We've been talking to groups of limb-fitting clinics that lend out powered hands. They want an adult right hand for people who have lost the arm below the elbow, worked by the wearer's own arm muscles. The clinics keep the hands running and pay for every repair, so a broken finger has to be a job for their own bench. We deliver the hand wired to an inner socket, made to fit each wearer, with battery and charging socket. The clinic adds the outer forearm and the glove. Plan on 400 a year.

It has to close round odd shapes, each finger stopping where it meets the object, and keep its grip with the power off. The thumb must swing from beside the palm to facing the fingers by itself. Opening to fist, and that thumb swing, should each take 1.5 s at most. We want 4.5 N at a fingertip and 10 N at the thumb's. People will hang a 10 kg bag on the index or middle finger, right out to the pad, and push on the thumb pad with 50 N. A finger knocked from behind must give, not break. The wearer sets the wrist by hand, at least 80 degrees each way, and it must stay put under that bag. Keep the hand under 650 g, under 200 mm from the forearm's edge to the fingertip, and the palm under 90 mm wide. It will meet sweat, rain and kitchen splashes, but not a full sink.

It plugs into the clinics' 43 mm forearm ring with three radial M3 screws. It uses their 27 x 18 x 10 mm muscle electrodes, a 7.4 V pack, and a 5.5 x 2.1 mm charging socket in an 8 mm hole. We have mills, lathes, a gear hobber and assembly benches, and the usual suppliers for castings, mouldings, composites, sheet metal, printing, textiles, springs, heat treatment, plating and electronics.

## Design

## What a 10 kg bag does to a finger

The worst place for 98 N is the pad of the straight middle finger. Its two pivots stand 39 mm apart, and the pad lies 41 mm past the second. Powering both joints of every finger would take four more motors, so a crossed link makes the tip follow the knuckle. Near straight, the tip turns 1.19 times as fast as the knuckle. The pad's effective lever is then 39 + 41 × 2.19 = 129 mm.

The drive pulls 9.5 mm above the knuckle, so it must hold 98 × 129 / 9.5, about 1,300 N. The pair of coupling links sees 98 × 41 / 5.06 = 790 N. On two shanks of 1.6 × 1 mm that is 250 MPa, rising to about 270 in a fist, against the 965 or so at which full-hard 301 strip yields. The eyes, only 0.8 mm wide on each side of a pressed bush, have still to be worked out. Both pulls meet at the knuckle, so its pin is 2.5 mm, hardened and in a bronze bush; the other finger pivots are 2 mm.

At the wrist, the bag gives about 16 N m of bending. On the index pad, 41 mm off the wrist's axis, it also twists the wrist with 4.0 N m.

## Four finger drives in one palm

Each finger must stop by itself, so each has its own motor. A motor inside the finger fails on the little one: the gearmotor is 33 mm long and the frame's pivots are 30.5 mm apart. A worm at each knuckle would put 12.6 N m on a 25 mm wheel, or 1,000 N on a module 0.7 tooth.

A screw pulling a rod takes the load better, but not with its motor in line. From knuckle to rear bearing the drive takes 59.5 mm, and the motor adds 33. Even with the hand stretched to 200 mm, the middle knuckle stands about 107 mm from the wrist. After a 5.5 mm heel wall, 9 mm is left where the thumb's rotation bracket needs 12. So the motor lies under the screw, and two equal 23-tooth gears join them at the rear.

The drives converge toward the wrist to about 14.5 mm between axes. That settles a 10 mm motor in a housing 12 mm wide at the foot and 14 at the bearings.

## Screw, rod and slot

The motor's 2.2 mN m, through a 15:1 gearhead at 76% and gears and M4 x 0.7 screw at 30%, gives 67 N of pull and 0.62 N m at the knuckle. The current limit allows 1.14 N m. At 1,067 rpm the 15.2 mm stroke takes 1.2 s. The fine greased screw, with a lead angle of 3.6 degrees, locks itself, so there is no brake. A 6 x 12 x 4.5 mm thrust bearing, rated 1,590 N at rest, takes the 1,300 N.

That pull would bend the chassis deck if it went through the housing's feet. A horn on the knuckle bracket therefore props the housing's nose, and the force closes in a short loop above the deck.

The drive link's pin sits at the near end of a 7 mm slanted slot in the finger frame. A knock from behind slides the frame along the pin and the finger folds without loading the screw. A spring at the middle joint brings it back.

## A thumb that walks round a fixed wheel

A folded finger drive is 25.5 mm high, too bulky inside a thumb whose sleeve is 16 × 19 mm. Here the gearmotor lies along the thumb and its worm walks round a fixed 36-tooth wheel. A second worm, across the heel of the palm, turns the thumb's base through a 24-tooth wheel.

Flexion needs 10 N × 94 mm = 0.94 N m, counting the coupled tip. The drive gives 2.2 mN m × 64 × 0.72 × 36 × 0.37 = 1.3 N m. Rotation covers 90 degrees in 1.1 s. With a lead angle of 4.9 degrees both worms should hold without power. A 50 N push on the pad puts 375 N on the worm's thrust bearing, rated 640 N.

The wheels are hobbed straight through and touch the worm at a point. Bronze would be crushed there, so they are case-hardened 16MnCr5 against hardened worms.

## Neck and wrist

All five digits hang on one milled 7075-T6 chassis. Its neck is 7.1 mm thick behind a 3 mm deck.

A friction ring alone would not hold the wrist at 4 N m. A two-part collar wedges two 15 degree rims together, dry. With 500 N in each of its two M2 screws the rims meet with roughly 4.1 kN, and a friction of 0.1 at 15 mm holds 6 N m. Slackened, the wrist turns against an O-ring. A pin stops it at 90 degrees each way, so the leads cannot wind up.

## Leads, board and splashes

One board lies under the chassis, which cools its motor bridges through gap pads. All six motors at their limits draw 6 A, so the supply pair is AWG20 and the board has a 6.3 A fuse. Each finger motor's leads drop through a grommet in the deck. The leads of the motor inside the thumb cross both axes in a slack loop between two clips, inside a rubber boot with three pleats. The supply pair and the electrode leads leave through the wrist's 19 mm bore in a slit grommet. A wall and ledges in the back cover fence off the board from the open knuckles.

## Making 400 hands and 400 different sockets

Every socket follows another limb, so it is sintered in PA12 straight from a scan of the arm, with no plaster cast to drape. The electrodes snap in from inside, where the limb presses them home. The palm shell and back cover are sintered too, which allows hooks and inner walls without a mould.

The finger frames are thin and hollow, and there are 1,600 a year in three lengths. They are investment cast in 17-4PH with 1.4 mm walls, open at both ends for two slides in the wax die, then reamed. Drive housings, brackets and thumb spine are milled aluminium. Headed pins, lead screws and bushes are turned. Fingertips and thumb pad are silicone, moulded onto metal; palm cover and boot are moulded EPDM. Motors, bearings, dowels, fixing screws, E-clips, electrodes, battery and jack are bought.

## Assembly and the clinic's bench

Fingers, drives and thumb are built as separate units. Fingers slide in from the front and drives drop in from the palm side. Thumb, wrist, board and covers follow.

To change a finger, four screws free both covers and the boot's cuff stretches off over the thumb. Four more screws let the knuckle plate lift, a clipped cross pin is drawn, two screws come out, and the finger slides forward. The drive stays put. Changing a drive is slower: the board hides its screws, and the index drive also lies under the thumb's base.

## Check against the brief

**Size and mass:** met, at 179 mm long of the 200 allowed, a palm 82 mm wide of 90 and about 530 g of 650; the mass is to be confirmed on the scales.

**Odd shapes:** met, since each finger has its own motor and stops on its own current limit.

**Speed:** met by calculation, 1.2 s for a finger and 1.1 s for the thumb's swing, against 1.5.

**Pinch:** the thumb meets 10 N with about 14 N. A straight middle finger gives 4.8 N at rated torque before its spring and friction, so 4.5 N is safe only toward the current limit, where it reaches 8.8 N. To be tested, once it is worked out how long the motor bears that current.

**10 kg on index or middle finger:** the thrust bearing holds at rest, with a margin of only 1.2. I estimate 340 MPa in the chassis against a yield of 503, and 610 in the cast frames against about 900. Both need a pull test.

**50 N on the thumb:** the bearing holds, but the wheels' point contact reaches an estimated 2,200 MPa. Their wear needs a life test.

**Grip without power:** met by the finger screws, at 3.6 degrees. The worms' 4.9 degrees lie close to the 5.7 at which a friction of 0.1 stops holding, so the thumb is to be tested, also under vibration; if it slips, its worms need a smaller lead angle.

**Knocks:** met for the fingers over about the first 37 degrees from open. There the slot ends, and a harder knock loads the screw; that is to be tested. The thumb has no slip or clutch, so a hard blow reaches its worm teeth. This stays open: the blow they can take must be worked out, and a slipping clutch added if it is too small.

**Wrist:** the range is met, with 90 degrees each way for the 80 asked, and so is the hold with the palm up, 6 N m against 4.0. A pull across a bent index finger, whose pad stands 64 mm above the wrist's axis and 35 beside it, can ask 98 N × 73 mm = 7.2 N m, which the collar's 6 does not cover: a miss. Setting it by hand alone is missed: the clamp screw must first be slackened with a 1.5 mm key, and tightened again to hold the bag. I will not release the hand until an over-centre lever that the other hand can work with the glove on replaces that screw, keeps the collar hooked over both rims even when open, so that the hand cannot drop off, draws it tight enough for those 7.2 N m with some reserve, and has held the bag on a bent index finger. The lever's pull has still to be worked out, and it will stand proud of the 49 mm collar. The model still has the clamp screw and no such lever.

**Splashes:** not met yet, and to be tested once sealed. The finger joints are open and rely on stainless steel, bronze and grease. Water that enters there also reaches the motors, their encoders and bearings of plain 100Cr6 steel, so a seal is needed between knuckles and drives; the model has none.

**Bench repair of a finger, and the clinics' ring, electrodes, pack and charging socket:** met for the repair, with ten screws, one clipped pin and no lead undone, and for the 27 x 18 x 10 mm electrodes, the 7.4 V pack and the 5.5 x 2.1 mm socket with its M8 neck. The wrist has a 43 mm spigot with three M3 threads, but the play in the clinics' ring and the place of its holes have yet to be asked.

design.py (build123d, millimetres) builds the pieces and their assembly, and ends with product, the parts list, where each made piece names the folder of its shop programs. Its other words: bodies: what moves as one, the first standing still; joins: how the copies of a body hold; joints: a tree, each at 0 in the pose drawn; stops: copies that meet at the end of a range; loops: pins that close a linkage; couples: gears, screws, belts and cables; springs: their two ends; order: each copy with the way it comes from, and how far; show: about six seconds of the product at work; beside: lies by the product; slings: cloth or cord fast to two bodies; bends: pressed aside as the other moves; yearly: how many are made in a year; spec: the ratings, loads, sizes and flows of such a product; drives: what moves each axis; tools: tool points with their payload; harnesses: wires and cables with their ends, holds and runs, cut to length. Part 1 of 4:

FILE: design.py
"""Myoelectric right hand with six drives, lying palm up beside its inner socket, battery and charging jack."""
import functools
import math
from bisect import bisect
from itertools import accumulate, pairwise

from build123d import *

# x runs from the wrist to the fingertips, 0 where the palm begins; y toward the little finger; z out of the palm.

# ---- Wrist
WRIST_Z = 24.5
COLLAR_D, COLLAR_X = 49, (-10, -4.5)
COLLAR_SPLIT, COLLAR_GAP = 58, 0.6  # degrees from the top toward the thumb; gap that the screws draw on
COLLAR_SCREW_R, COLLAR_SEAT, COLLAR_SLEEVE = 21.6, 5, 10
COLLAR_SEAM, COLLAR_ROOM = (1.1, 0.4, 0.25), 0.4  # groove round the collar: from its rear edge, width, depth; room for the collar to close
NECK_D, CONE_D = 42, 47
RING_D, RING_END, RING_BORE = 43, -23.5, 37
RING_HOLE_X, RING_HOLE_TURN = -19.5, 12  # three M3 for the lamination ring of the forearm shell
WAIST_D, RIM_D, RIM_T, RIM_CONE = 35, 38.4, 1.6, 15  # the collar wedges two coned rims together, metal to metal
O_RING, O_GROOVE = (32, 1.5), (2, 1.15)  # friction ring: bore and cord; width and depth of its groove
WRIST_PCD, WRIST_SCREWS, WRIST_BORE, FLANGE_HOLE = 28, (30, 150, 210, 330), 19, 4.7
WRIST_TURN, STOP_LIP_D, STOP_R, STOP_TURN, STOP_D = 90, 21, 13.5, 0, 3
PILOT_D, PILOT_DEPTH, TONGUE_D, TONGUE_DEPTH = 36, 2.2, 39.4, 1.1
CAP_T, CAP_BORE = 1, 22
SKIRT_T, SKIRT_L = 1.5, 2.2  # centres the cap in the rear ring
TAB_W, TAB_L, BARB, BARB_AT = 7, 10.2, 0.3, 9  # three tabs of the skirt snap into that ring
RIM_X = sum(COLLAR_X) / 2

# ---- Palm; rows: x, y0, y1, z0, z1, fullness, height of the seam
PALM = [(*row, WRIST_Z) for row in [
    (0, -21, 21, 3.5, 45.5, 2), (4, -22.5, 22, 3, 45.5, 2), (10, -28, 26.5, 2, 45, 2.3), (16, -34, 31.5, 1, 44.5, 2.7),
    (22, -38.5, 35, 0.5, 43.5, 3.2), (35, -41, 36.5, 0, 42.5, 4), (50, -42, 37.5, 0, 41, 4.5), (72, -43, 37.5, 0.5, 39, 5),
    (92, -42, 36, 3.5, 38, 4.5)]]
RUBBER_T, SHELL_T, BACK_T = 1.5, 1.3, 1.8
ARC_CENTRE = (-235, -25)  # of the ribs and the front edges
RUBBER_EDGE, SHELL_EDGE, BACK_EDGE = 300.3, 304.3, 324
RIB_FIRST, RIB_PITCH, RIB_D, RIB_SUNK = 260.3, 4, 2.6, 0.25
RIB_ENDS = (14, 12.5, 9.5, 7, 3.5, -1, -7, -15, -41, -41)
APRON_T, ROD_NOTCH = 1.3, 9.2
BOARD_BAY = [(19, -26.5, 0), (27.5, -32.3, 0), (41.5, -35.6, 0), (70, -36.5, 0), (70, 31.5, 0), (28.5, 29.9, 0), (19, 25, 0)]
BULKHEAD_T, LEDGE_T = 1.2, 0.9  # wall and ledge by which the back cover closes that bay against the chassis
THUMB_ROOM = [(3.8, -50, 0), (37, -50, 0), (31, -30, 6), (22, -21, 4), (5.8, -19, 2)]

# ---- Chassis
FLOOR_Z, SEAT_Z, DECK_Z, RIB_Z = 10.5, 12.5, 13.5, 17
HEEL_WALL, HEEL_TOP, HEEL_BLENDS, NECK_END = 5.5, 35, {-1: 2.5, 1: 6}, 28  # radii at the wall's foot, on the thumb's side and on the other
CHASSIS = [(3, -17, 0), (HEEL_WALL, -17, 0), (HEEL_WALL + 1.6, -16, -1.6), (31, -26, 10), (42, -32.3, 5), (80.5, -36.2, 3), (85, -3, 3), (79, 30.5, 3),
           (45, 27.5, 5), (28, 20.3, 10), (HEEL_WALL + 1.6, 15.4, -1.6), (HEEL_WALL, 17, 0), (3, 17, 0)]
PILOT_END = HEEL_WALL + 0.6
NECK_Z, NECK_PAD = 9.9, [(-PILOT_DEPTH, -10.4, 0), (HEEL_WALL, -13, -2.6), (9, -15.3, 0), (18, -24.5, 0), (26.5, -29.3, 0), (29.5, -11.9, -3), (29.5, -6.4, 2.4),
                         (29.5, -0.9, -3), (26.5, 26.5, 0), (18, 23, 0), (9, 14.6, 0), (HEEL_WALL, 13, -2.6), (-PILOT_DEPTH, 10.4, 0)]  # deepens the neck
WIRE_SLOT = (13.4, 2, 9, 13)  # middle and size; its ends are fully round
LEAD_SLOT, LEAD_X, LEAD_BUNDLE = (-20, 9, 7), -18.6, 2.1  # way of a finger motor's plug, from the knuckle: middle and size; place and size of its leads
GEAR_PIT = (-4.5, 7)  # room under the motor's gear: end, from the housing, and width
SHELL_POSTS = [(60, -23.3), (60, 13.9)]
COVER_POSTS = [(77, -24.4), (77, 15.6)]
MIDDLE_RIB, RIB_ROOM, RIB_CORNER, RIB_BOSS_R = (60, -5.5), 0.2, 2.1, 2.8
PLATE_Z, PLATE_T, PLATE_POSTS, PLATE_ENDS = 22, 1.5, [(75.5, -4.8), (82.5, -4.8)], (-7, 9.3)  # its ends, from the outer fingers
BOARD_T, BOARD_Z = 1, 9.5
BOARD = [(20, -22, 0), (28, -31, 0), (42, -34.8, 0), (55, -34.8, 0), (55, 25, 0), (26, 25, 0), (20, 19.5, 0), (19, 9.6, -1), (9.6, 8.6, 0),
         (9.6, 4, 0), (19, 3, -1)]
BOARD_HOLES = [(29.5, -6.4), (51.5, -21.9), (51.5, 11.8)]
BOARD_HOLE_DEPTH = 4.6
BRIDGES, HEAT_PAD = [(42.6, -24.6), (42.6, -11), (31.2, -16.6)], (8, 8, 1.2)  # the motor bridges are cooled by the chassis
BUTTON_AT, BUTTON_SEAT, BUTTON_LAND, SWITCH_H = (35.7, -2.5), 2.2, 1.2, 2.5
BEEPER_AT, BEEPER_PORT = (43.6, 3.1), 1.5  # its port also drains the board's bay
BUTTON_D, BUTTON_HOLE, BUTTON_RIM = 11.2, 10, 13
SINK = {1.6: 3.6, 2: 4.4}  # countersinks ISO 15065
BOND, PRESS = 0.02, 0.03  # play for retaining compound; interference of a pressed bush

# ---- Fingers: knuckle x, y, fan angle, size of the frame, size of the tip
FINGERS = {"index": (83, -34.2, -5.5, "medium", "long"), "middle": (85.5, -15.6, -1.5, "long", "long"),
           "ring": (84, 5.5, 4.5, "medium", "long"), "little": (81.5, 26.6, 8, "short", "short")}
KNUCKLE_Z, ROD_Z, REST, FLEX = 21.5, 31, 14, 78
FRAMES = {"long": (39, 18, 26), "medium": (34.5, 18, 22), "short": (30.5, 16.6, 19)}  # pivots apart; bridge from, to
FRAME_HALF, FORK_HALF, WINDOW_HALF = 5.9, 4.5, 3.3
FRAME_BACK, FRAME_PEAK, BRIDGE_TOP, FRAME_WALL = -5.8, (9, 11), 7.4, 1.4
HUB_R, TIP_HUB_R = 4, 3.6
CHEEK, FORK_ROOT = (2.7, 4.3), -2.5  # inner and outer face of the forks of bracket and tip
CRANK = (7.5, ROD_Z - KNUCKLE_Z)
SLOT_L, SLOT_W, SLOT_SLOPE = 7, 2.3, 28  # lost motion: a push from behind folds the finger
ANCHOR, TIP_LUG = (5.6, -4.6), (2.8, 6.1)  # coupling link's pins, from the knuckle and the middle joint: the tip turns 1.1 times as far
LINK_T, LINK_GAP, LINK_EYE, LINK_WAIST, LINK_BLEND = 1, 3.2, 2.3, 1.6, (3.3, 2)  # blend of shank and eye: from the eye, radius
PIN_D, PIN_BORE, PIN_PLAY, BUSH_D, LINK_BUSH_D = 2, 2.05, 0.04, 3.5, 3
PIN_SEAT = PIN_D + BOND  # a hardened m6 dowel slips in and is bonded, so that thin eyes carry no hoop stress
PIVOT_BUSH, SPACER, ARBOR = (PIN_D, BUSH_D - BOND, 2 * CHEEK[1]), (2.1, 3.8), (3.6, 5.7, 5)  # bore, outside, length
KNUCKLE_PIN_D, KNUCKLE_BUSH_D = 2.5, 4  # the knuckle takes the pull of both rod and links
KNUCKLE_BUSH = (KNUCKLE_PIN_D, KNUCKLE_BUSH_D - BOND, 2 * CHEEK[1])
PIN_GRIP = 2 * FRAME_HALF + 0.2  # from a pivot pin's head to its clip
PIN_HEAD, PIN_END, CLIP_GROOVE = (3.6, 0.7), 1.25, (1.5, 0.45)  # the groove takes an E-clip DIN 6799 1.5
TAIL_X, SEAT_W, HEEL = (-14, -4.6), 12, (-3.4, -4)  # the heel meets the tail 3 degrees past open
HORN_Z, HORN_ROOT, HORN_CREST, HORN_BLEND, HORN_GAP = (3.3, 5.2), -6, -18.5, 1.6, 0.05  # the bracket's horn props the nose of the drive
BRACKET_SCREWS = [(-7.5, -3.6), (-7.5, 3.6)]
ROD_PIN, CROSS_PIN, LINK_H, TONGUE_W = -9, 7, 4.6, 2.4
ROD_LINK_BODY, ROD_LINK_END, DRIVE_LINK_W, DRIVE_FORK_W, DRIVE_FORK_END = (2.9, 4.6), 9.3, 6, 4.6, 10.3
CROSS_GRIP, CROSS_ROOM = DRIVE_FORK_W + 0.05, (7.6, 3.9)  # end and half width of the room that the cross pin enters when a knock folds the frame
TIPS = {"long": [(2, 6.2, -6, 6.4), (14, 5.9, -6, 5.7), (26, 5.5, -5.4, 5.1), (34, 5.3, -4.3, 5.5), (47, 4.9, -2.6, 6.2)],
        "short": [(2, 6.2, -6, 6.4), (10, 6, -6, 5.9), (18, 5.7, -5.8, 5.1), (23, 5.4, -5.2, 4.9), (34.5, 5, -4, 5)]}  # x, half width, z0, z1
TIP_DOME, TIP_MOUTH, TIP_SLANT = 6, 7, 24
CORE_TOP, LUG_R = 6.3, 2.1
CORE_COLLAR_D, CORE_COLLAR, CORE_STEM, CORE_SHORT = 10, (6.5, 13), (6, 4), {"long": 11, "short": 7}
SPRING_WIRE, SPRING_R, SPRING_COILS, SPRING_PITCH, SPRING_LEG, SPRING_SLOPE, SPRING_PRELOAD = 0.6, 3.35, 7, 0.63, 8.5, 5.2, 85
LEG_HOLE_D, LEG_HOLE_DEPTH = 1.1, 2.5
LEG_HOLE = (0.17 - SPRING_COILS * SPRING_PITCH / 2, 0.17 - SPRING_R)  # the leg lies against its wall

# ---- Finger drive; x from the housing's rear face
DRIVE_X = -59.5  # from the knuckle
MODULE, GEAR_TEETH, GEAR_FACE, GEAR_HUB, GEAR_HUB_D, BACKLASH = 0.5, 23, 2, 1.5, 7, 0.02
MOTOR_DROP = MODULE * GEAR_TEETH
MOTOR_D, MOTOR_NOSE, MOTOR_NOSE_D, SHAFT_D, SHAFT_FLAT, SHAFT_OUT = 10, 3, 9, 2.5, 0.85, 3.8
MOTOR_L = 33  # with gearhead and encoder
MR126, F6_12M, F4_9M = (6, 12, 3), (6, 12, 4.5), (4, 9, 4)  # ball bearing, and thrust ball bearings of screw and worm: bore, outside, width
LEAD_IN, END_FLOAT, SCREW_COLLAR, RUNNING = 0.3, 0.15, (7.5, 0.8), 0.03
THRUST_X = MR126[2] + SCREW_COLLAR[1]
SEAT_DEPTH = THRUST_X + F6_12M[2] + END_FLOAT
HOUSING_BLOCK, HOUSING_L, BARREL_R, BARREL_L, GUIDE_FOOT = 19, 36, 7, 10, 6.2
HOUSING_SCREWS, HOUSING_HOLE = [(8.5, 4.3), (8.5, -4.3)], 4.6  # at the rear, which the finger's pull lifts
RETAINER_T, RETAINER_SCREWS = 1.2, [(-5.4, 5.3), (4.5, -6.1)]  # on opposite sides of the bearing
RETAINER_HOLES = [(-y, z) for y, z in RETAINER_SCREWS]  # seen from the wrist
EAR_R = 1.7  # the barrel's ear for the upper screw
LEAD_D, LEAD, SCREW_TIP, SCREW_TAIL = 4, 0.7, 29, -5.9
ROD_D, ROD_PLAY, ROD_EYE, ROD_FORK, ROD_ROUND, ROD_SQUARE, ROD_NOSE, ROD_THREAD = 7, 0.06, 26.5, 3, 17.5, 5, 2, 20.8
ROD_FLAT, ROD_STOP, SMALL_PIN_D = 8.2, (33.5, -3.3), 1.5  # the flat's end meets a cross pin 0.5 past open

# ---- Thumb; its own pieces lie along x from the flexion axis, with y toward the fingers
THUMB_AT, THUMB_OUT, THUMB_OPEN, THUMB_FLEX, THUMB_TURN = (27, -30, 49), -33, -12, 35, 90
TURN_AT, TURN_TILT = (11.5, -27, 44.5), -10  # middle of the rotation wheel; slope of its worm
WORM_MODULE, WORM_D, WORM_BACKLASH = 0.7, 8.2, 0.04
WORM_HALF, WORM_SEAT, WORM_NECK, WORM_TAIL = 4.2, 5.8, 6, (3, 6.8)  # from the worm's middle; the tail's diameter and end
WORM_HELIX = math.degrees(math.atan(WORM_MODULE / WORM_D))
FLEX_TEETH, FLEX_SECTOR, TURN_TEETH, TURN_SECTOR = 36, (-31, 51), 24, (-31, 106)  # of the whole wheel; the degrees that are kept
WHEEL_FACE, WHEEL_HUB_R, WHEEL_BORE, WHEEL_FLATS, WHEEL_SCREW_D, FLEX_WHEEL_Z = 5, 5.5, 6, 4.6, 2.5, -0.3
FLEX_DROP, TURN_DROP = ((WORM_D + WORM_MODULE * count) / 2 for count in (FLEX_TEETH, TURN_TEETH))
WORM_BORE, WORM_FLOOR, BARREL_FROM, BOSS_END, BOSS_R = MOTOR_D + 0.2, -4.6, -5.4, -7.6, 4.2
MESH_WINDOW, MESH_FLOOR, MESH_CORNER = 9, 3.8, 1.6  # the wheel's slot: its end and floor from the worm's middle
ADJUSTER_D, ADJUSTER_X, ADJUSTER_SLOT, FINE = 6, (-8.8, -4.5), (1, 0.8), 0.5
MOUNT_WALL, MOUNT_LIP, MOUNT_SCREW_D, THREAD_OVER = 2.6, 0.5, 1.6, 0.8
MOUNT_X = WORM_SEAT + F4_9M[2]
MOUNT_SCREW_X, WORM_NOSE = MOUNT_X + MOUNT_WALL / 2, MOUNT_X + MOUNT_WALL + THREAD_OVER
BRACKET_HALF, BRACKET_END, BRACKET_FOOT, FOOT_H, FOOT_TOE = 6, 18, (9.5, 21), 4.8, (0.5, 4.5)  # the toe widens the front of the foot: from x, to y
FOOT_SCREW_D, BRACKET_FEET, HEEL_SCREW, HEEL_SCREW_X = 3, [(-1.6, 17.5), (3, 10)], (13, -23), 1  # two screws from below, one through the heel wall
FOOT_CLEARANCE, HEEL_SINK = 3.2, 5.8
HEEL_CHAMFER = HEEL_BLENDS[-1] + 0.1  # clears the blend at the heel wall
SOLE_STEP = 4  # end of the room for the boot under the rear face
FOOT_PIN, FOOT_PIN_D, FOOT_PIN_L, FOOT_THREAD = (3.5, 17.5), 3, 8, 7
WHEEL_SLOT = WHEEL_FACE / 2 + 0.2
FRONT_BUSH, REAR_BUSH = ((bore, outside + PRESS, BRACKET_HALF - WHEEL_SLOT) for bore, outside in ((7, 8.5), (4, 6)))
BUSH_CLOSURE = 0.02  # their bores close by this as they are pressed in
THUMB_ANCHOR, BASE_PIN_D, STOP_SLOT_W = (2.5, -5.5), 3, 3.3
END_PIVOT, END_LUG = (65, -17.4), (-2.5, 9)
END_PIN_D, END_HUB_R, END_SLOT, END_FORK = 4, 4, 3.9, 4
HUB_STEP, HUB_FACE = [(0, 0, 3.3), (-8, 5.5, 0), (-8, -8, 0), (3.3, -8, 0)], 5.6  # the tip's cheeks step down round the end pin
DIMPLE_AT, DIMPLE_D, DIMPLE_DEPTH = (2.6, 0), 3.5, 0.2  # round spot face on the knuckle
THUMB_LINK_Z, THUMB_LINK_T = 2.3, 1.5
SPACER_L = THUMB_LINK_Z + END_SLOT - 0.1
SLEEVE_X, SLEEVE_Y, SLEEVE_HALF, SLEEVE_T, SLEEVE_R, SLEEVE_MITRE = (33, 56.5), (-23.9, -5.1), 8, 1, (6.5, 3), 10
SLEEVE_SCREW, SLEEVE_EDGE = (38.5, -14.2), 0.3
SPINE_END, SPINE_FACE, SPINE_LOW, PLUG_L, PLUG_D = 55.8, -10.8, (-7.7, -6.1), 4.2, WORM_BORE - RUNNING
SPINE_HALF, SPINE_BACK, SPINE_R = SLEEVE_HALF - SLEEVE_T - 0.1, SLEEVE_Y[0] + SLEEVE_T + 0.1, 6
LEAD_WINDOW = (SPINE_END - PLUG_L - 2.8, -1)
CUFF_STEP, CUFF_X = 0.8, SLEEVE_X[0] - 1.6  # the sleeve clamps the boot's lip against this shoulder of the spine
ARM_Z = tuple(THUMB_AT[2] - TURN_AT[2] + z for z in (SPINE_LOW[1] + 0.1, FLEX_WHEEL_Z - WHEEL_FACE / 2))
ARM_ROOT, ARM_COLLAR_R, ARM_LUG, TURN_STOP_R = BRACKET_HALF + 1, 4.2, 6.6, 5.8
TURN_STOPS = [(TURN_STOP_R, ARM_Z[1] + PIN_D / 2 + 0.03), (ARM_Z[0] - PIN_D / 2 - 0.03, -TURN_STOP_R)]  # pins that the arm's lug meets
THUMB_TIP = [(-8, -7, 14.5, -7, 7, 4.5), (1, -4.5, 14.8, -6.1, 6.1, 4), (9, -1, 15.8, -5.7, 5.7, 2.8), (16, 2, 15.3, -5.3, 5.3, 2.4),
             (22, 4.6, 13.7, -4.3, 4.3, 2.2), (25, 5.9, 12.3, -3.3, 3.3, 2.1), (26.8, 7.1, 10.9, -2, 2, 2), (27.5, 8.4, 9.6, -0.6, 0.6, 2)]
PAD_LINE = [(2.6, 18), (2.7, 11), (4.5, 6), (9, 4.8), (17, 6.1), (30, 7.8)]

# ---- Boot; sections: middle, tilt about x, yaw, half length, half height, fullness
BOOT_ROOT, OPENING_WAY, BOOT_LAP = (21, -15.5, 27.5, 58, 0, 17.5, 17, 2.2), (0, -9, 5), 1.6
BOOT_CRESTS = [(21, -22, 34, 56, 2, 19.7, 21.8, 2.3), (21, -29, 39.5, 46, 4, 19.8, 22, 2.5),
               (22, -36, 44, 33, 10, 18.6, 20.2, 2.4), (22.6, -41, 46.5, 19, 17, 17, 17.5, 2.3)]
FOLD_DEPTH, FOLD_AT, BOOT_T, BOOT_GRIP = (0.4, 3), 0.72, 1.05, 0.35
BOOT_CUFF = [(25.5, -45.5, 48.5, 10, 30, 15.2, 14.3, 2.3), (32.5, -50.3, 49, 4, 44, 12.8, 11.6, 2.5),
             (39.7, -55.2, 49, 0, 54, 11.3, 10, 3), (46.9, -60.1, 49, 0, 57, 10.4, 9, 3.6)]
PLEATS, PLEAT_DEPTH, CUFF_LIP = 3, 5.5, 0.27  # under the cuff: they pay out as the thumb turns into opposition
PLEAT_SHARE = (0, 0.55, 0.85, 0.95, 0.95, 0.8, 0.5, 0.18, 0, 0, 0, 0, 0)  # of that depth, round the underside from front to rear
BOOT_TONGUE, TONGUE_T, TONGUE_ROOM = [(7, -42, 0), (18.3, -42, 0), (17.3, -31, 1), (13.6, -27.3, 1), (7, -26.3, 0)], 1.1, 0.9
BOOT_BEAD, BEAD_H = [(13.2, -27.2, 0.7), (17.4, -31.2, 0.7)], 1.2  # hooks behind the back cover's rim

# ---- Socket; its x runs along the forearm to 0 at the closed end
SOCKET_AT, SOCKET_TURN = (-60.5, 8, 19.6), (6.3, 5.1, 32)
SOCKET = [(*row, 2.2, 0) for row in [
    (-304, -50, 31, -38, 35), (-290, -50, 30, -38, 33), (-278, -49, 29, -36, 30), (-268, -46, 33, -35, 27), (-256, -42, 38, -35, 28),
    (-238, -41, 38, -35, 31), (-218, -40, 39, -34, 35), (-200, -37, 39, -33, 34), (-170, -32, 39, -31, 32), (-140, -27, 37, -28, 29),
    (-110, -24, 33, -25, 26), (-80, -22, 28, -22, 23), (-55, -21, 24, -21, 21), (-30, -22, 22, -20, 20), (-1, -23, 19, -19, 19)]]
SOCKET_T, SOCKET_DOME, BRIM_D = 3, 17, 4.8
SOCKET_SWELL = {-200: 0.5, -170: 2.9, -140: 0.9}  # the top wall thickens smoothly inward and buries the insert: x, gain
TRIM = [(-285, 0), (-285, 25), (-279, 54), (-272, 73), (-262, 83), (-246, 79), (-231, 71), (-219, 63), (-208, 63), (-201, 77), (-197, 102),
        (-195, 132), (-200, 153), (-212, 159), (-226, 159), (-242, 161), (-256, 165), (-264, 174), (-271, 195), (-273, 225), (-274, 255),
        (-275, 290), (-280, 330)]  # the rim: x, and degrees from +y toward +z
ELECTRODE = (27, 18, 10)  # standard myoelectric electrode
ELECTRODE_SEATS = [(-195, 36, 21, 0), (-188, 32, 178, 9)]  # x, radius of the inner wall, degrees round, slope
SEAT_SIZE, ELECTRODE_SUNK, PEG_BUMP = (44, 30), 1.5, 4
SEAT_FLANK = [(-4, -14), (-1, -7), (1, -2), (2.5, 1.5), (3.8, 4), (5.3, 6), (6, 7.2), (6.4, 8.6), (6.5, 10)]  # height, and how much smaller the seat is there
PEG_D, PEG_L, PEG_Z, PEG_THROAT = 2.5, 3.5, 3.2, 1.8
SOCKET_SCREW, SOCKET_SPOT, INSERT_HOLE = (-180, 32.8, 111), 0.3, 3.8
BATTERY, BATTERY_AT, BATTERY_TURN, BATTERY_WAIST = (56, 37, 18.6), (-97, 66.5, 9.3), -20, (0.5, 30)  # depth and radius
JACK_AT, JACK_TURN = (-164, 65.5, 5), -12

# ---- Wiring
TAG, TAG_AT, TAG_TURN = (13, 24, 0.3), (-40.8, 10.4, 32), (-14, 42)  # middle of its ribbon; yaw and slope
RIBBON, RIBBON_T, PAIR_D = (2.9, 1.9), 1, 3.7
GROMMET_T, GROMMET_SLIT, GROMMET_RIBBONS, GROMMET_PAIR = 2, 0.5, [(-4.2, -2), (1, -2)], (5.2, -4.8)  # y and z from the wrist's axis
DECK_GROMMET_T = DECK_Z - FLOOR_Z
CLIP_W, CLIP_L, CLIP_EYE, CLIP_BORE, CLIP_THROAT = 4.2, 3, 2.1, 2.2, 1.4


# ---------------------------------------------------------------- outlines and smooth bodies

def polar(r, degrees):
    return r * math.cos(math.radians(degrees)), r * math.sin(math.radians(degrees))


def turned(point, degrees):
    return tuple(Vector(*point).rotate(Axis.Z, degrees))[:2]


def polygon(*points):
    return Face(Wire.make_polygon([Vector(*p) for p in points]))


def belt(*wheels):
    """The face inside a belt laid anticlockwise round wheels (x, y, radius): 0 is a corner, a negative radius a hollow."""
    pairs = list(zip(wheels, wheels[1:] + wheels[:1]))
    ways = [math.degrees(math.atan2(b[1] - a[1], b[0] - a[0]) - math.acos((a[2] - b[2]) / math.dist(a[:2], b[:2]))) for a, b in pairs]
    on = lambda wheel, way: Vector(*wheel[:2]) + Vector(*polar(wheel[2], way))
    edges = []
    for (a, b), before, way in zip(pairs, ways[-1:] + ways, ways):
        wrap = (way - before) % 360 if a[2] > 0 else -((before - way) % 360)
        if a[2]:
            edges.append(Edge.make_three_point_arc(on(a, before), on(a, before + wrap / 2), on(a, way)))
        edges.append(Edge.make_line(on(a, way), on(b, way)))
    return Face(Wire(edges))


def block(x, y, z):
    """The box between three pairs of coordinates."""
    return Solid.make_box(x[1] - x[0], y[1] - y[0], z[1] - z[0], Plane((x[0], y[0], z[0])))


def either(half):
    return -half, half


def flatted(d, low, high):
    """A circle cut off at x = low and x = high: a D or double D."""
    return (Face(Wire.make_circle(d / 2)) & polygon((low, -d), (high, -d), (high, d), (low, d))).faces()[0]


def teeth(count, module=MODULE, backlash=BACKLASH):
    """An involute wheel's outline, 20 degrees, with a tooth on +x."""
    pitch = module * count / 2
    base, root, tip = pitch * math.cos(math.radians(20)), pitch - 1.25 * module, pitch + module
    unwound = lambda r: math.tan(math.acos(min(base / r, 1))) - math.acos(min(base / r, 1))
    half = lambda r: math.degrees((math.pi * module / 2 - backlash) / (2 * pitch) + unwound(pitch) - unwound(r))
    edges, step, foot = [], 360 / count, pitch - 0.8 * module
    for k in range(count):
        up, down = ([polar(r, k * step + side * half(r)) for r in (foot, pitch, tip)] for side in (-1, 1))
        edges += [Edge.make_three_point_arc(*up), Edge.make_line(up[2], down[2]), Edge.make_three_point_arc(*down[::-1]),
                  Edge.make_three_point_arc(down[0], polar(root, (k + 0.5) * step), polar(foot, (k + 1) * step - half(foot)))]
    return Face(Wire(edges))


def section(x, y0, y1, z0, z1, n, mid, slope, side, pleat=0.0):
    """The outline across X at x: y0 to y1 wide at height mid, z0 to z1 high. n: 2 an ellipse, 3 full, 6 nearly square; (above, below) if they differ. Both halves lean in from mid by slope, the draft; a pleat bulges the lower."""
    y, half, edges = (y0 + y1) / 2, (y1 - y0) / 2, []
    for high, power in zip((z1 - mid, z0 - mid), n if isinstance(n, tuple) else (n, n)):
        if abs(high) < 1e-6:
            edges.append(Edge.make_line((x, y1, mid), (x, y0, mid)))
            continue
        lean = min(slope * abs(high), 0.6 * half)
        turns = [k * math.pi / 400 for k in range(401)]
        rise = [abs(math.sin(t)) ** (2 / power) if 0 < k < 400 else 0 for k, t in enumerate(turns)]
        fine = [Vector(x, y + (half - lean * r) * math.copysign(abs(math.cos(t)) ** (2 / power), math.cos(t)), mid + high * r) for t, r in zip(turns, rise)]
        run = [0, *accumulate((b - a).length for a, b in zip(fine, fine[1:]))]
        spots = [(bisect(run, s := run[-1] * k / 12) - 1, s) for k in range(1, 12)]
        points = [fine[0], *(fine[i] + (fine[i + 1] - fine[i]) * ((s - run[i]) / (run[i + 1] - run[i])) for i, s in spots), fine[-1]]
        if pleat and high < 0:
            points = [p + (p - Vector(x, y, mid)).normalized() * pleat * share for p, share in zip(points, PLEAT_SHARE)]
        ways = [Vector(0, -lean, way * high).normalized() * (run[-1] / 12) for way in (1, -1)]
        edges.append(Edge.make_spline(points, ways, parameters=list(range(13)), scale=False))
    return Wire([edges[side < 0], Edge.make_line((x, y0, mid), (x, y1, mid))] if side else edges)


def rounded(s, depth, how):
    """Rows that close the end s over depth: a "dome", a barrel about "y" or "z" (which narrows at its tip, for draft), or "flat" with an edge of that radius."""
    x, y0, y1, z0, z1, n, mid = s
    y, out = (y0 + y1) / 2, []
    for f in (0.12, 0.2, 0.3, 0.4, 0.5, 0.6, 0.7, 0.8, 0.87, 0.93, 0.97, 0.99, 1):
        fy, fz = {"dome": (f, f), "y": (1, f), "z": (f, 1 - (1 - f) ** 4 * 1.3), "flat": (1, 1)}[how]
        edge = abs(depth) * (1 - f) * (how == "flat")
        out.append((x + depth * (1 - math.sqrt(1 - f * f)), y + (y0 - y) * fy + edge, y + (y1 - y) * fy - edge, mid + (z0 - mid) * fz + edge, mid + (z1 - mid) * fz - edge, n, mid))
    return out


def even(rows):
    """Rows at even steps, on curves that pass through the given ones and never overshoot them: a loft through uneven sections bulges."""
    flat = [(*r[:5], *(r[5] if isinstance(r[5], tuple) else (r[5], r[5])), r[6]) for r in rows]
    steps = [math.hypot(b[0] - a[0], max(abs(v - u) for u, v in zip(a[1:5], b[1:5]))) for a, b in zip(flat, flat[1:])]
    rates = [[(v - u) / h for u, v in zip(a, b)] for a, b, h in zip(flat, flat[1:], steps)]
    slopes = [rates[0], *([2 * p * q / (p + q) if p * q > 0 else 0 for p, q in zip(a, b)] for a, b in zip(rates, rates[1:])), rates[-1]]
    out, count = [], 20 if len(rows) < 12 else 40
    for i in range(count):
        s, k = i * sum(steps) / (count - 1), 0
        while k < len(steps) - 1 and s > steps[k]:
            s, k = s - steps[k], k + 1
        t, h = s / steps[k], steps[k]
        r = [(1 + 2 * t) * (1 - t) ** 2 * a + t * (1 - t) ** 2 * h * p + t * t * (3 - 2 * t) * b + t * t * (t - 1) * h * q for a, b, p, q in zip(flat[k], flat[k + 1], slopes[k], slopes[k + 1])]
        out.append((*r[:5], (r[5], r[6]), r[7]))
    return out


def laid(rows, wall, start, end, past):
    rows = [(*r[:5], r[5] if len(r) > 5 else 2.5, r[6] if len(r) > 6 else (r[3] + r[4]) / 2) for r in rows]
    if wall:
        slope = lambda k, i: (rows[min(k + 1, len(rows) - 1)][i] - rows[max(k - 1, 0)][i]) / (rows[min(k + 1, len(rows) - 1)][0] - rows[max(k - 1, 0)][0])
        rows = [(r[0], *(r[i] + wall * math.hypot(1, slope(k, i)) * (1 if i % 2 else -1) for i in range(1, 5)), *r[5:]) for k, r in enumerate(rows)]
    for way, how in ((1, start), (-1, end)):
        first, rest = (rows[0], rows[1:]) if way > 0 else (rows[-1], rows[-2::-1])
        first = (first[0] + way * (wall if how else -past * bool(wall)), *first[1:])
        rows = ((rounded(first, way * max(how[0] - wall, 1), how[1]) if how else [first]) + rest)[::way]
    return even(rows)


def body(rows, wall=0.0, start=None, end=None, side=0, past=1.0, draft=1.5, at=Plane.XY):
    """A smooth solid along X through rows (x, y0, y1, z0, z1, n, mid); n and mid may be left off; mid = z0 (a flat bottom) is for solid bodies with square or dome ends only.
    start, end: (depth, "dome", "y", "z" or "flat") closes that end inside the first or last x, round or with an edge radius, and the next row lies further in than depth; None cuts it square and leaves it open.
    With wall: the room inside, which runs past an open end. side: 1 or -1 gives only what lies above or below mid; a room then reaches 1 past it, so that a half shell is the one less the other. at: where X, Y and Z lie."""
    rows = [(*r[:6], r[6] - side * bool(wall)) for r in laid(rows, wall, start, end, past)]
    near = [(rows[max(k - 1, 0)], rows[min(k + 1, len(rows) - 1)]) for k in range(len(rows))]
    steep = [min(math.hypot(1, max(abs(b[1] - a[1]), abs(b[2] - a[2])) / (b[0] - a[0])), 4) for a, b in near]
    return Solid.make_loft([at * section(*r, math.tan(math.radians(draft)) * s, side) for r, s in zip(rows, steep)])


# ---------------------------------------------------------------- palm, boot and socket

@functools.cache
def palm(wall=0.0, side=0, past=1.0):
    return body(PALM, wall, side=side, past=past, draft=0)


def within(radius):
    """All that lies behind one of the arcs across the palm."""
    return Solid.make_cylinder(radius, 90, Plane((*ARC_CENTRE, -10), x_dir=(-1, 0, 0)))


def palm_row(x):
    """Middle, half width, depth, height and fullness of the palm's section."""
    rows = [(*r[:5], r[5][0]) for r in laid(PALM, 0, None, None, 0)]
    k = bisect([r[0] for r in rows], x)
    _, y0, y1, z0, z1, n = (a + (b - a) * (x - rows[k - 1][0]) / (rows[k][0] - rows[k - 1][0]) for a, b in zip(rows[k - 1], rows[k]))
    return (y0 + y1) / 2, (y1 - y0) / 2, WRIST_Z - z0, z1 - WRIST_Z, n


def back_z(x, y):
    middle, half, depth, _, n = palm_row(x)
    return WRIST_Z - depth * (1 - abs((y - middle) / half) ** n) ** (1 / n)


def rib(radius, end):
    """A round grip rib that follows the palm from its outer edge to y = end."""
    points, y = [], 30
    for degrees in range(6, 175):
        for _ in range(2):
            x = ARC_CENTRE[0] + math.sqrt(radius ** 2 - (y - ARC_CENTRE[1]) ** 2)
            middle, half, _, high, n = palm_row(x)
            c, s = polar(1, degrees)
            r = (abs(c / (half - RIB_SUNK)) ** n + (s / (high - RIB_SUNK)) ** n) ** (-1 / n)
            y = middle + r * c
        if y > end - RIB_D / 2:
            points.append(Vector(x, y, WRIST_Z + r * s))
    path = Edge.make_spline(points[:-3:5] + points[-1:])
    bead = Solid.sweep(Face(Wire.make_circle(RIB_D / 2, Plane(path @ 0, x_dir=(path % 0).cross(Vector(-1, 0, 0)), z_dir=path % 0))), path)
    return bead.fillet(0.4 * RIB_D, [e for f in bead.faces().filter_by(GeomType.PLANE) for e in f.edges()])


def hoop_sizes(row, wall):
    """The outer folds crowd together below, so their crests are solid there."""
    x, y, z, tilt, yaw, long, high, n = row
    crowded = BOOT_CRESTS[1][4] < yaw <= BOOT_CRESTS[-1][4]
    folds = (3.6 if row in BOOT_CRESTS[1:] else 2.6 if crowded else 1.4, 1.3, 1.45)
    below, ahead, above = (wall * more for more in ((1, 1, 1) if yaw > BOOT_CUFF[0][4] else folds))
    return x, y, z, tilt, yaw, wall - long, long - ahead, below - high, high - above, n, n - 0.4 * wall * crowded


def hoop_from(sizes, pleat=0.0):
    x, y, z, tilt, yaw, *sides, above, below = sizes
    return Pos(x, y, z) * Rot(-tilt, 0, 0) * Rot(0, 0, yaw - 90) * section(0, *sides, (above, below), 0, 0, 0, pleat)


def hoop(row, wall):
    return hoop_from(hoop_sizes(row, wall))


def cuff(wall):
    """Sections from the last crest to the mouth; the room inside is narrower in each pleat, and ends behind the lip."""
    rows, shape = [hoop_sizes(row, wall) for row in BOOT_CUFF], ((0.14, 0), (0.5, 1), (0.86, 0)) if wall else ((0, 0), (0.38, 1), (0.62, 1))
    yield hoop(BOOT_CRESTS[-1], wall)
    for k, pleat in [*[(n + t, deep) for n in range(PLEATS) for t, deep in shape], (PLEATS, 0), *[(PLEATS + CUFF_LIP, 0)] * (not wall)]:
        at = (len(rows) - 1) * k / (PLEATS + CUFF_LIP)
        shares = [math.prod((at - j) / (i - j) for j in range(len(rows)) if j != i) for i in range(len(rows))]
        yield hoop_from([sum(share * size for share, size in zip(shares, sizes)) for sizes in zip(*rows)], PLEAT_DEPTH * pleat)


def between(a, b, share, less=(0, 0)):
    row = [p + (q - p) * share for p, q in zip(a, b)]
    return (*row[:5], row[5] - less[0], row[6] - less[1], row[7])


@functools.cache
def boot(wall=0.0):
    """Root, three folds and cuff as one solid; with wall, the room inside."""
    runs = [[between(BOOT_ROOT, BOOT_CRESTS[0], -0.1 * wall), BOOT_CRESTS[0]]]
    for a, b in zip(BOOT_CRESTS, BOOT_CRESTS[1:]):
        valley = between(a, b, FOLD_AT + 0.12 * wall, FOLD_DEPTH)
        runs += [[a, valley] if wall else [a, between(a, valley, 0.5, (-0.2, -0.5)), valley], [valley, b]]
    runs = [*[[hoop(row, wall) for row in run] for run in runs], *pairwise(cuff(wall))]
    skin = [face for run in runs for face in Solid.make_loft(run).faces() if face.geom_type != GeomType.PLANE]
    return Solid(Shell([Face(runs[0][0]), *skin, Face(runs[-1][-1])])).fix()


def thumb_opening(rise=0.0):
    """The notch in the palm that the boot covers; a rise steepens its edge."""
    rim = hoop(between(BOOT_ROOT, BOOT_CRESTS[0], 1, (BOOT_LAP, BOOT_LAP)), 0)
    return Solid.make_loft([Pos(0, 0, rise * (share - 0.7)) * Pos(Vector(OPENING_WAY) * (share - 1)) * rim for share in (-0.5, 2.2)])


def sleeve_section(inset=0.0, ahead=0.0):
    y0, y1, (back, front) = SLEEVE_Y[0], SLEEVE_Y[1] + ahead, SLEEVE_R
    return belt((y0 + back, back - SLEEVE_HALF, back - inset), (y1 - front, front - SLEEVE_HALF, front - inset),
                (y1 - front, SLEEVE_HALF - front, front - inset), (y0 + back, SLEEVE_HALF - back, back - inset))


def boot_mouth(length=8):
    """Stretched over the spine, and clear of the link."""
    return THUMB * Solid.extrude(Plane.YZ.offset(SLEEVE_X[0] - 3) * sleeve_section(SLEEVE_T + 0.1 + BOOT_GRIP, 2 * BOOT_GRIP), (length, 0, 0))


def boot_tongue():
    """Lies on the back cover's rim, which clamps it against the thumb bracket."""
    with BuildPart() as piece:
        extrude(Pos(0, 0, WRIST_Z) * belt(*BOOT_TONGUE), TONGUE_T)
        add(boot(BOOT_T / 2), mode=Mode.INTERSECT)
        extrude(Pos(0, 0, WRIST_Z) * belt(*BOOT_BEAD), -BEAD_H)
    return piece.part


def make_boot():
    held = boot_tongue()
    with BuildPart() as piece:
        add(boot())
        add(boot(BOOT_T), mode=Mode.SUBTRACT)
        add(boot_mouth(), mode=Mode.SUBTRACT)
        add(palm(), mode=Mode.SUBTRACT)
        add(held)
    return piece.part


@functools.cache
def ribbed_palm():
    with BuildPart() as piece:
        add(palm(side=1))
        add([rib(RIB_FIRST + k * RIB_PITCH, end) for k, end in enumerate(RIB_ENDS)])
        add(within(RUBBER_EDGE), mode=Mode.INTERSECT)
        add(thumb_opening(5), mode=Mode.SUBTRACT)
    return piece.part


def make_palm_cover():
    outside = ribbed_palm()
    with BuildPart() as piece:
        add(outside)
        add(palm(RUBBER_T), mode=Mode.SUBTRACT)
    return piece.part


def tongue(side):
    """The part of a ring by which a cover hooks under the wrist flange."""
    tip, inner, outer = 0.1 - TONGUE_DEPTH, PILOT_D / 2 + 0.25, TONGUE_D / 2 - 0.25
    root = [(2, outer)] if side > 0 else [(2, outer + 1), (0.2, outer)]
    ring = polygon((tip, inner), (2, inner), *root, (tip, outer))
    return WRIST * Rot(10 if side > 0 else 190, 0, 0) * Solid.revolve(ring, 110 if side > 0 else 160, Axis.X)


def make_palm_shell():
    """The rigid palm under the rubber; its rim shows in front."""
    under, above = palm(RUBBER_T), block((0, 100), (-60, 60), (WRIST_Z, 60))
    with BuildPart() as piece:
        add(palm() - within(RUBBER_EDGE + 0.1))
        add(under)
        add(palm(RUBBER_T + SHELL_T, past=2) & within(SHELL_EDGE - APRON_T), mode=Mode.SUBTRACT)
        add(within(SHELL_EDGE) & above, mode=Mode.INTERSECT)
        add(thumb_opening(), mode=Mode.SUBTRACT)
        extrude(belt(*THUMB_ROOM), 60, mode=Mode.SUBTRACT)
        add([at * block((-25, 0), either(ROD_NOTCH / 2), (0, CRANK[1] + ROD_NOTCH / 2)) for at in KNUCKLES], mode=Mode.SUBTRACT)
        add(tongue(1))
        with BuildSketch(Plane.XY.offset(RIB_Z)):  # posts for two M2 inserts
            with Locations(*SHELL_POSTS):
                Circle(3)
        extrude(amount=21)
        with Locations(*[(x, y, RIB_Z) for x, y in SHELL_POSTS]):
            Cylinder(1.5, 12, mode=Mode.SUBTRACT)
    return piece.part


def cover_seat(x, y):
    """Height of a cover screw's head, just under the back of the hand."""
    return round(back_z(x, y) + 0.8, 1)


def board_bulkhead():
    """A wall across the knuckles and a ledge along each side, which the cover's screws draw against the chassis."""
    start, end = BOARD_BAY[0][0], max(x for x, _, _ in BOARD_BAY)
    with BuildPart() as piece:
        add(block((start, end), either(50), (FLOOR_Z - LEDGE_T, FLOOR_Z)))
        extrude(belt(*BOARD_BAY), FLOOR_Z, mode=Mode.SUBTRACT)
        add(block((end, end + BULKHEAD_T), either(50), (0, FLOOR_Z)))
        add(palm(BACK_T / 2), mode=Mode.INTERSECT)
    return piece.part


def make_back_cover():
    bulkhead = board_bulkhead()
    with BuildPart() as piece:
        add(palm(side=-1))
        add(palm(BACK_T, -1), mode=Mode.SUBTRACT)
        add(within(BACK_EDGE), mode=Mode.INTERSECT)
        extrude(Plane.XZ * belt((64, 26, 0), (68, 4, -20), (96, 0, 0), (96, 26, 0)), 60, both=True, mode=Mode.SUBTRACT)
        add([tongue(-1), bulkhead])
        with Locations((*BUTTON_AT, BUTTON_SEAT)):  # seat of the button
            Cylinder(BUTTON_RIM / 2 + 0.5, BUTTON_SEAT - BACK_T / 2, align=(Align.CENTER, Align.CENTER, Align.MAX))
            Hole(BUTTON_HOLE / 2, 2 * BUTTON_SEAT)
        with Locations((*BUTTON_AT, 0)):
            Hole(BUTTON_D / 2 + 0.2, BUTTON_SEAT - BUTTON_LAND)
        with Locations(BEEPER_AT):
            Hole(BEEPER_PORT / 2)
        for x, y in SHELL_POSTS + COVER_POSTS:
            with BuildSketch(Plane.XY.offset(FLOOR_Z)):
                with Locations((x, y)):
                    Circle(3.2)
            extrude(amount=cover_seat(x, y) + 0.2 - FLOOR_Z)
            with Locations(Pos(x, y, cover_seat(x, y)) * DOWN):
                CounterSinkHole(1.2, 2.25, 12, 90)
    return piece.part


def make_button():
    """Snaps into the back cover like a grommet; its membrane presses the switch and lets the status light through. z = 0 is its seat."""
    lip, neck, rim, face, stem = BUTTON_D / 2, BUTTON_HOLE / 2, BUTTON_RIM / 2, 0.3 - BUTTON_SEAT, BOARD_Z - BOARD_T - SWITCH_H - 0.3 - BUTTON_SEAT
    with BuildPart() as piece:
        revolve(upright((0, face), (lip - 0.4, face), (lip, face + 0.4), (lip, -BUTTON_LAND), (neck, -BUTTON_LAND), (neck, 0), (rim, 0), (rim, 1), (neck - 0.9, 1),
                        (neck - 1.1, face + 0.7), (2, face + 0.7), (1.5, stem), (0, stem)), Axis.Z)
    return piece.part


def socket_spot(x, radius, degrees, slope=0):
    """A place on the socket's wall, with z pointing out."""
    return Pos(x, *polar(radius, degrees)) * Rot(degrees - 90, 0, 0) * Rot(0, slope, 0)


def brim(rim):
    """The rolled edge round the socket's mouth, on the face that the trim leaves."""
    inner, outer = Wire.combine(rim.edges().sort_by(SortBy.LENGTH)[-4:]).sort_by(SortBy.LENGTH)
    path = Edge.make_spline([p + (inner.closest_points(p)[0] - p) * 0.42 for p in (outer @ ((k + 0.5) / 90) for k in range(90))], periodic=True)
    stations = [(path @ (k / 120), path % (k / 120)) for k in range(120)]
    rings = [Wire.make_circle(BRIM_D / 2, Plane(p, x_dir=ahead.cross(Vector(0, p.Y, p.Z)), z_dir=ahead)) for p, ahead in stations]
    return Solid(Shell([face for k in range(0, 120, 10) for face in Solid.make_loft((2 * rings)[k:k + 11]).faces() if face.geom_type != GeomType.PLANE])).fix()


def make_socket():
    """Sintered from the limb's scan, dyed and polished, instead of draped over its cast."""
    shape = dict(end=(SOCKET_DOME, "dome"), draft=0)
    rims = [Edge.make_spline([Vector(x, *polar(r, a)) for x, a in TRIM], periodic=True, parameters=list(range(len(TRIM) + 1))) for r in (15, 65)]
    seats = [socket_spot(*seat) for seat in ELECTRODE_SEATS]
    room = [(x, y0, y1, z0, z1 - SOCKET_SWELL.get(x, 0), *rest) for x, y0, y1, z0, z1, *rest in SOCKET]
    reach = ELECTRODE[0] / 2 + PEG_L + 0.2  # the elastic pegs snap in from inside, so the limb presses them into their seats
    with BuildPart() as piece:
        add(body(SOCKET, **shape))
        add(body(room, SOCKET_T, **shape), mode=Mode.SUBTRACT)
        add(max(piece.solid().split(Face.make_surface_from_curves(*rims), Keep.ALL), key=lambda s: s.volume), mode=Mode.REPLACE)
        add(brim(piece.faces().sort_by(SortBy.AREA)[2]))
        for seat in seats:
            with BuildPart(mode=Mode.PRIVATE) as boss:
                for height, less in SEAT_FLANK:
                    with BuildSketch(Plane(seat).offset(height)):
                        RectangleRounded(SEAT_SIZE[0] - less, SEAT_SIZE[1] - less, 11 - less / 2)
                loft(ruled=True)
                with Locations(*[seat * Pos(x, 0, PEG_Z) * ALONG for x in either(reach)]):  # the wall bulges over the pegs
                    Sphere(PEG_BUMP)
                add(body(SOCKET, SOCKET_T / 2, **shape), mode=Mode.SUBTRACT)
            add(boss.part)
            with BuildSketch(Plane(seat)):
                RectangleRounded(ELECTRODE[0] + 0.4, ELECTRODE[1] + 0.4, 4.2)
            extrude(amount=10, both=True, mode=Mode.SUBTRACT)
            with BuildSketch(Plane(seat * Pos(0, 0, PEG_Z) * Location(Plane.YZ))):
                Circle(PEG_D / 2 + 0.05)
                add(polygon((-PEG_THROAT / 2, 0), (-PEG_THROAT / 2, -1.5), (-2, -8), (2, -8), (PEG_THROAT / 2, -1.5), (PEG_THROAT / 2, 0)))
            extrude(amount=reach, both=True, mode=Mode.SUBTRACT)
        with Locations(socket_spot(*SOCKET_SCREW)):
            CounterBoreHole(1.75, 2.9, SOCKET_SPOT, INSERT_HOLE)
    return piece.part


# ---------------------------------------------------------------- wrist and chassis

def on_wrist(radius, degrees, x):
    """A place at an angle from +y toward +z round the wrist's axis, with z pointing to the elbow."""
    return Pos(x, *polar(radius, degrees)) * BACKWARD

def flank(side, radius):
    """A point (x, radius) on the cone of the flange's rim (side 1) or of the rear ring's (-1)."""
    return RIM_X + side * (RIM_T + (RIM_D / 2 - radius) * math.tan(math.radians(RIM_CONE))), radius


FLANGE_PROFILE = [(0, TONGUE_D / 2), (0, NECK_D / 2), (COLLAR_X[1] + 0.6, CONE_D / 2), (COLLAR_X[1] + 0.1, CONE_D / 2), (COLLAR_X[1] + 0.1, WAIST_D / 2),
                  flank(1, WAIST_D / 2), flank(1, RIM_D / 2), (RIM_X, RIM_D / 2), (RIM_X, WRIST_BORE / 2 + 0.5),
                  (RIM_X + 0.5, WRIST_BORE / 2), (-PILOT_DEPTH, WRIST_BORE / 2), (-PILOT_DEPTH, PILOT_D / 2), (-TONGUE_DEPTH, PILOT_D / 2), (-TONGUE_DEPTH, TONGUE_D / 2)]
RING_PROFILE = [(RIM_X, STOP_LIP_D / 2), (RIM_X, RIM_D / 2), flank(-1, RIM_D / 2), flank(-1, WAIST_D / 2),
                (COLLAR_X[0] - 0.1, WAIST_D / 2), (COLLAR_X[0] - 0.1, RING_D / 2), (RING_END + 0.3, RING_D / 2), (RING_END, RING_D / 2 - 0.3),
                (RING_END, RING_BORE / 2), (COLLAR_X[0] - 1.5, RING_BORE / 2), (COLLAR_X[0] - 1.5, STOP_LIP_D / 2)]
CAP_PROFILE = [(0, CAP_BORE / 2 + 0.5), (0.5, CAP_BORE / 2), (CAP_T, CAP_BORE / 2),
               *[(CAP_T + x, RING_BORE / 2 + r) for x, r in ((0, -SKIRT_T), (TAB_L, -SKIRT_T), (TAB_L, -0.2), (BARB_AT + 0.3, BARB), (BARB_AT, BARB),
                                                             (BARB_AT, 0), (0, 0))],
               (CAP_T, RING_D / 2), (0.4, RING_D / 2), (0, RING_D / 2 - 0.4)]
BARB_GROOVE = (RING_END + BARB_AT - 0.05, RING_END + TAB_L, RING_BORE / 2 + BARB + 0.1)  # from, to, radius


def spun(profile):
    """A plain turned piece, from its half section (x, radius)."""
    with BuildPart() as piece:
        revolve(polygon(*profile), Axis.X)
    return piece.part


def make_wrist_flange():
    with BuildPart() as piece:
        revolve(polygon(*FLANGE_PROFILE), Axis.X)
        with Locations(*[on_wrist(WRIST_PCD / 2, a, RIM_X) for a in WRIST_SCREWS]):
            CounterBoreHole(1.1, 2.1, COLLAR_X[1] - RIM_X)
        with Locations(on_wrist(STOP_R, STOP_TURN, 0)):
            Hole((STOP_D + BOND) / 2)
    return piece.part


def make_rear_ring():
    with BuildPart() as piece:
        revolve(polygon(*RING_PROFILE), Axis.X)
        with BuildSketch(Plane.YZ.offset(RIM_X)):  # way of the stop pin
            SlotArc(Edge.make_three_point_arc(*(polar(STOP_R, STOP_TURN + a) for a in (1 - WRIST_TURN, 0, WRIST_TURN - 1))), STOP_D + 0.5)
        extrude(amount=-RIM_T, mode=Mode.SUBTRACT)
        with BuildSketch(Plane.YZ.offset(RIM_X)):  # with the rims together, the groove alone sets the friction ring's squeeze: 23%
            Circle((sum(O_RING) + O_GROOVE[0]) / 2)
            Circle((sum(O_RING) - O_GROOVE[0]) / 2, mode=Mode.SUBTRACT)
        extrude(amount=-O_GROOVE[1], mode=Mode.SUBTRACT)
        with BuildSketch(Plane.YZ.offset(BARB_GROOVE[0])):
            Circle(BARB_GROOVE[2])
        extrude(amount=BARB_GROOVE[1] - BARB_GROOVE[0], mode=Mode.SUBTRACT)
        with Locations(*[Rot(RING_HOLE_TURN + 120 * k, 0, 0) * Pos(RING_HOLE_X, 0, RING_D / 2) for k in range(3)]):
            Hole(1.5, 5)
    return piece.part


def make_end_cap():
    with BuildPart() as piece:
        revolve(polygon(*CAP_PROFILE), Axis.X)
        with BuildSketch(Plane.YZ.offset(CAP_T + SKIRT_L)):  # the tabs stand midway between the ring's screw holes
            Circle(RING_D / 2)
            with PolarLocations(RING_BORE / 2, 3, RING_HOLE_TURN + 30):
                Rectangle(TAB_W, TAB_W, mode=Mode.SUBTRACT)
        extrude(amount=TAB_L - SKIRT_L, mode=Mode.SUBTRACT)
    return piece.part


def collar_profile():
    (x0, x1), lip, floor, r = COLLAR_X, WAIST_D / 2 + COLLAR_ROOM, RIM_D / 2 + COLLAR_ROOM, COLLAR_D / 2
    near, far, root = x1 - COLLAR_SEAM[0], x1 - COLLAR_SEAM[0] - COLLAR_SEAM[1], r - COLLAR_SEAM[2]
    return [(x0, lip), flank(-1, lip), flank(-1, floor), flank(1, floor), flank(1, lip), (x1, lip),
            (x1, r - 0.4), (x1 - 0.4, r), (near, r), (near, root), (far, root), (far, r), (x0 + 0.4, r), (x0, r - 0.4)]


def make_collar_half():
    """Two of these make a V-band: its screws wedge the two rims hard together, and so lock the wrist."""
    with BuildPart() as piece:
        revolve(polygon(*collar_profile()), Axis.X)
        split(bisect_by=Plane.XY.offset(COLLAR_GAP / 2))
        extrude(Pos(RIM_X, 0, COLLAR_SEAT) * belt((0, -COLLAR_SCREW_R, 2), (0, -COLLAR_D, 2)), COLLAR_D, mode=Mode.SUBTRACT)
        with Locations((RIM_X, -COLLAR_SCREW_R)):
            Hole(1.1)
        with Locations((RIM_X, COLLAR_SCREW_R, 0)):
            Hole(1, 7)
    return piece.part


def tube(bore, outside, length, chamfer=0.15):
    """The half section of a bush."""
    return [(0, bore / 2), (length, bore / 2), (length, outside / 2 - chamfer), (length - chamfer, outside / 2), (chamfer, outside / 2), (0, outside / 2 - chamfer)]


def make_collar_sleeve():
    return spun(tube(*SPACER, COLLAR_SLEEVE))


def plan(at, x, y):
    """Where a point of a finger's frame lies in the palm."""
    return tuple((at * Pos(x, y)).position)[:2]


def seat_screws():
    return [plan(at, *p) for at in KNUCKLES for p in BRACKET_SCREWS + [(DRIVE_X + x, y) for x, y in HOUSING_SCREWS]]


def under_thumb(points):
    """Where points of the thumb bracket's foot lie in the palm."""
    return [(TURN_AT[0] + x, TURN_AT[1] + y) for x, y in points]


def plate_screws():
    return [*PLATE_POSTS, plan(KNUCKLES[0], *BRACKET_SCREWS[0]), plan(KNUCKLES[3], *BRACKET_SCREWS[1])]


def heel_screw(x):
    """A place on the axis of the screw that ties the thumb bracket to the heel wall."""
    return Pos(x, TURN_AT[1] + HEEL_SCREW[0], TURN_AT[2] + HEEL_SCREW[1]) * BACKWARD


def heel_blend(side, r):
    """Rounds the heel wall into the neck on one side of the cable way."""
    with BuildPart() as piece:
        extrude(Pos(0, 0, RIB_Z) * belt(*CHASSIS), r)
        add(block((HEEL_WALL, HEEL_WALL + r), sorted((0, side * PILOT_D)), (RIB_Z, HEEL_TOP)), mode=Mode.INTERSECT)
        with Locations(*across((HEEL_WALL + r, RIB_Z + r))):
            Cylinder(r, 2 * PILOT_D, mode=Mode.SUBTRACT)
        with Locations(WRIST * ALONG):
            Cylinder(WRIST_BORE / 2, PILOT_D, mode=Mode.SUBTRACT)
    return piece.part
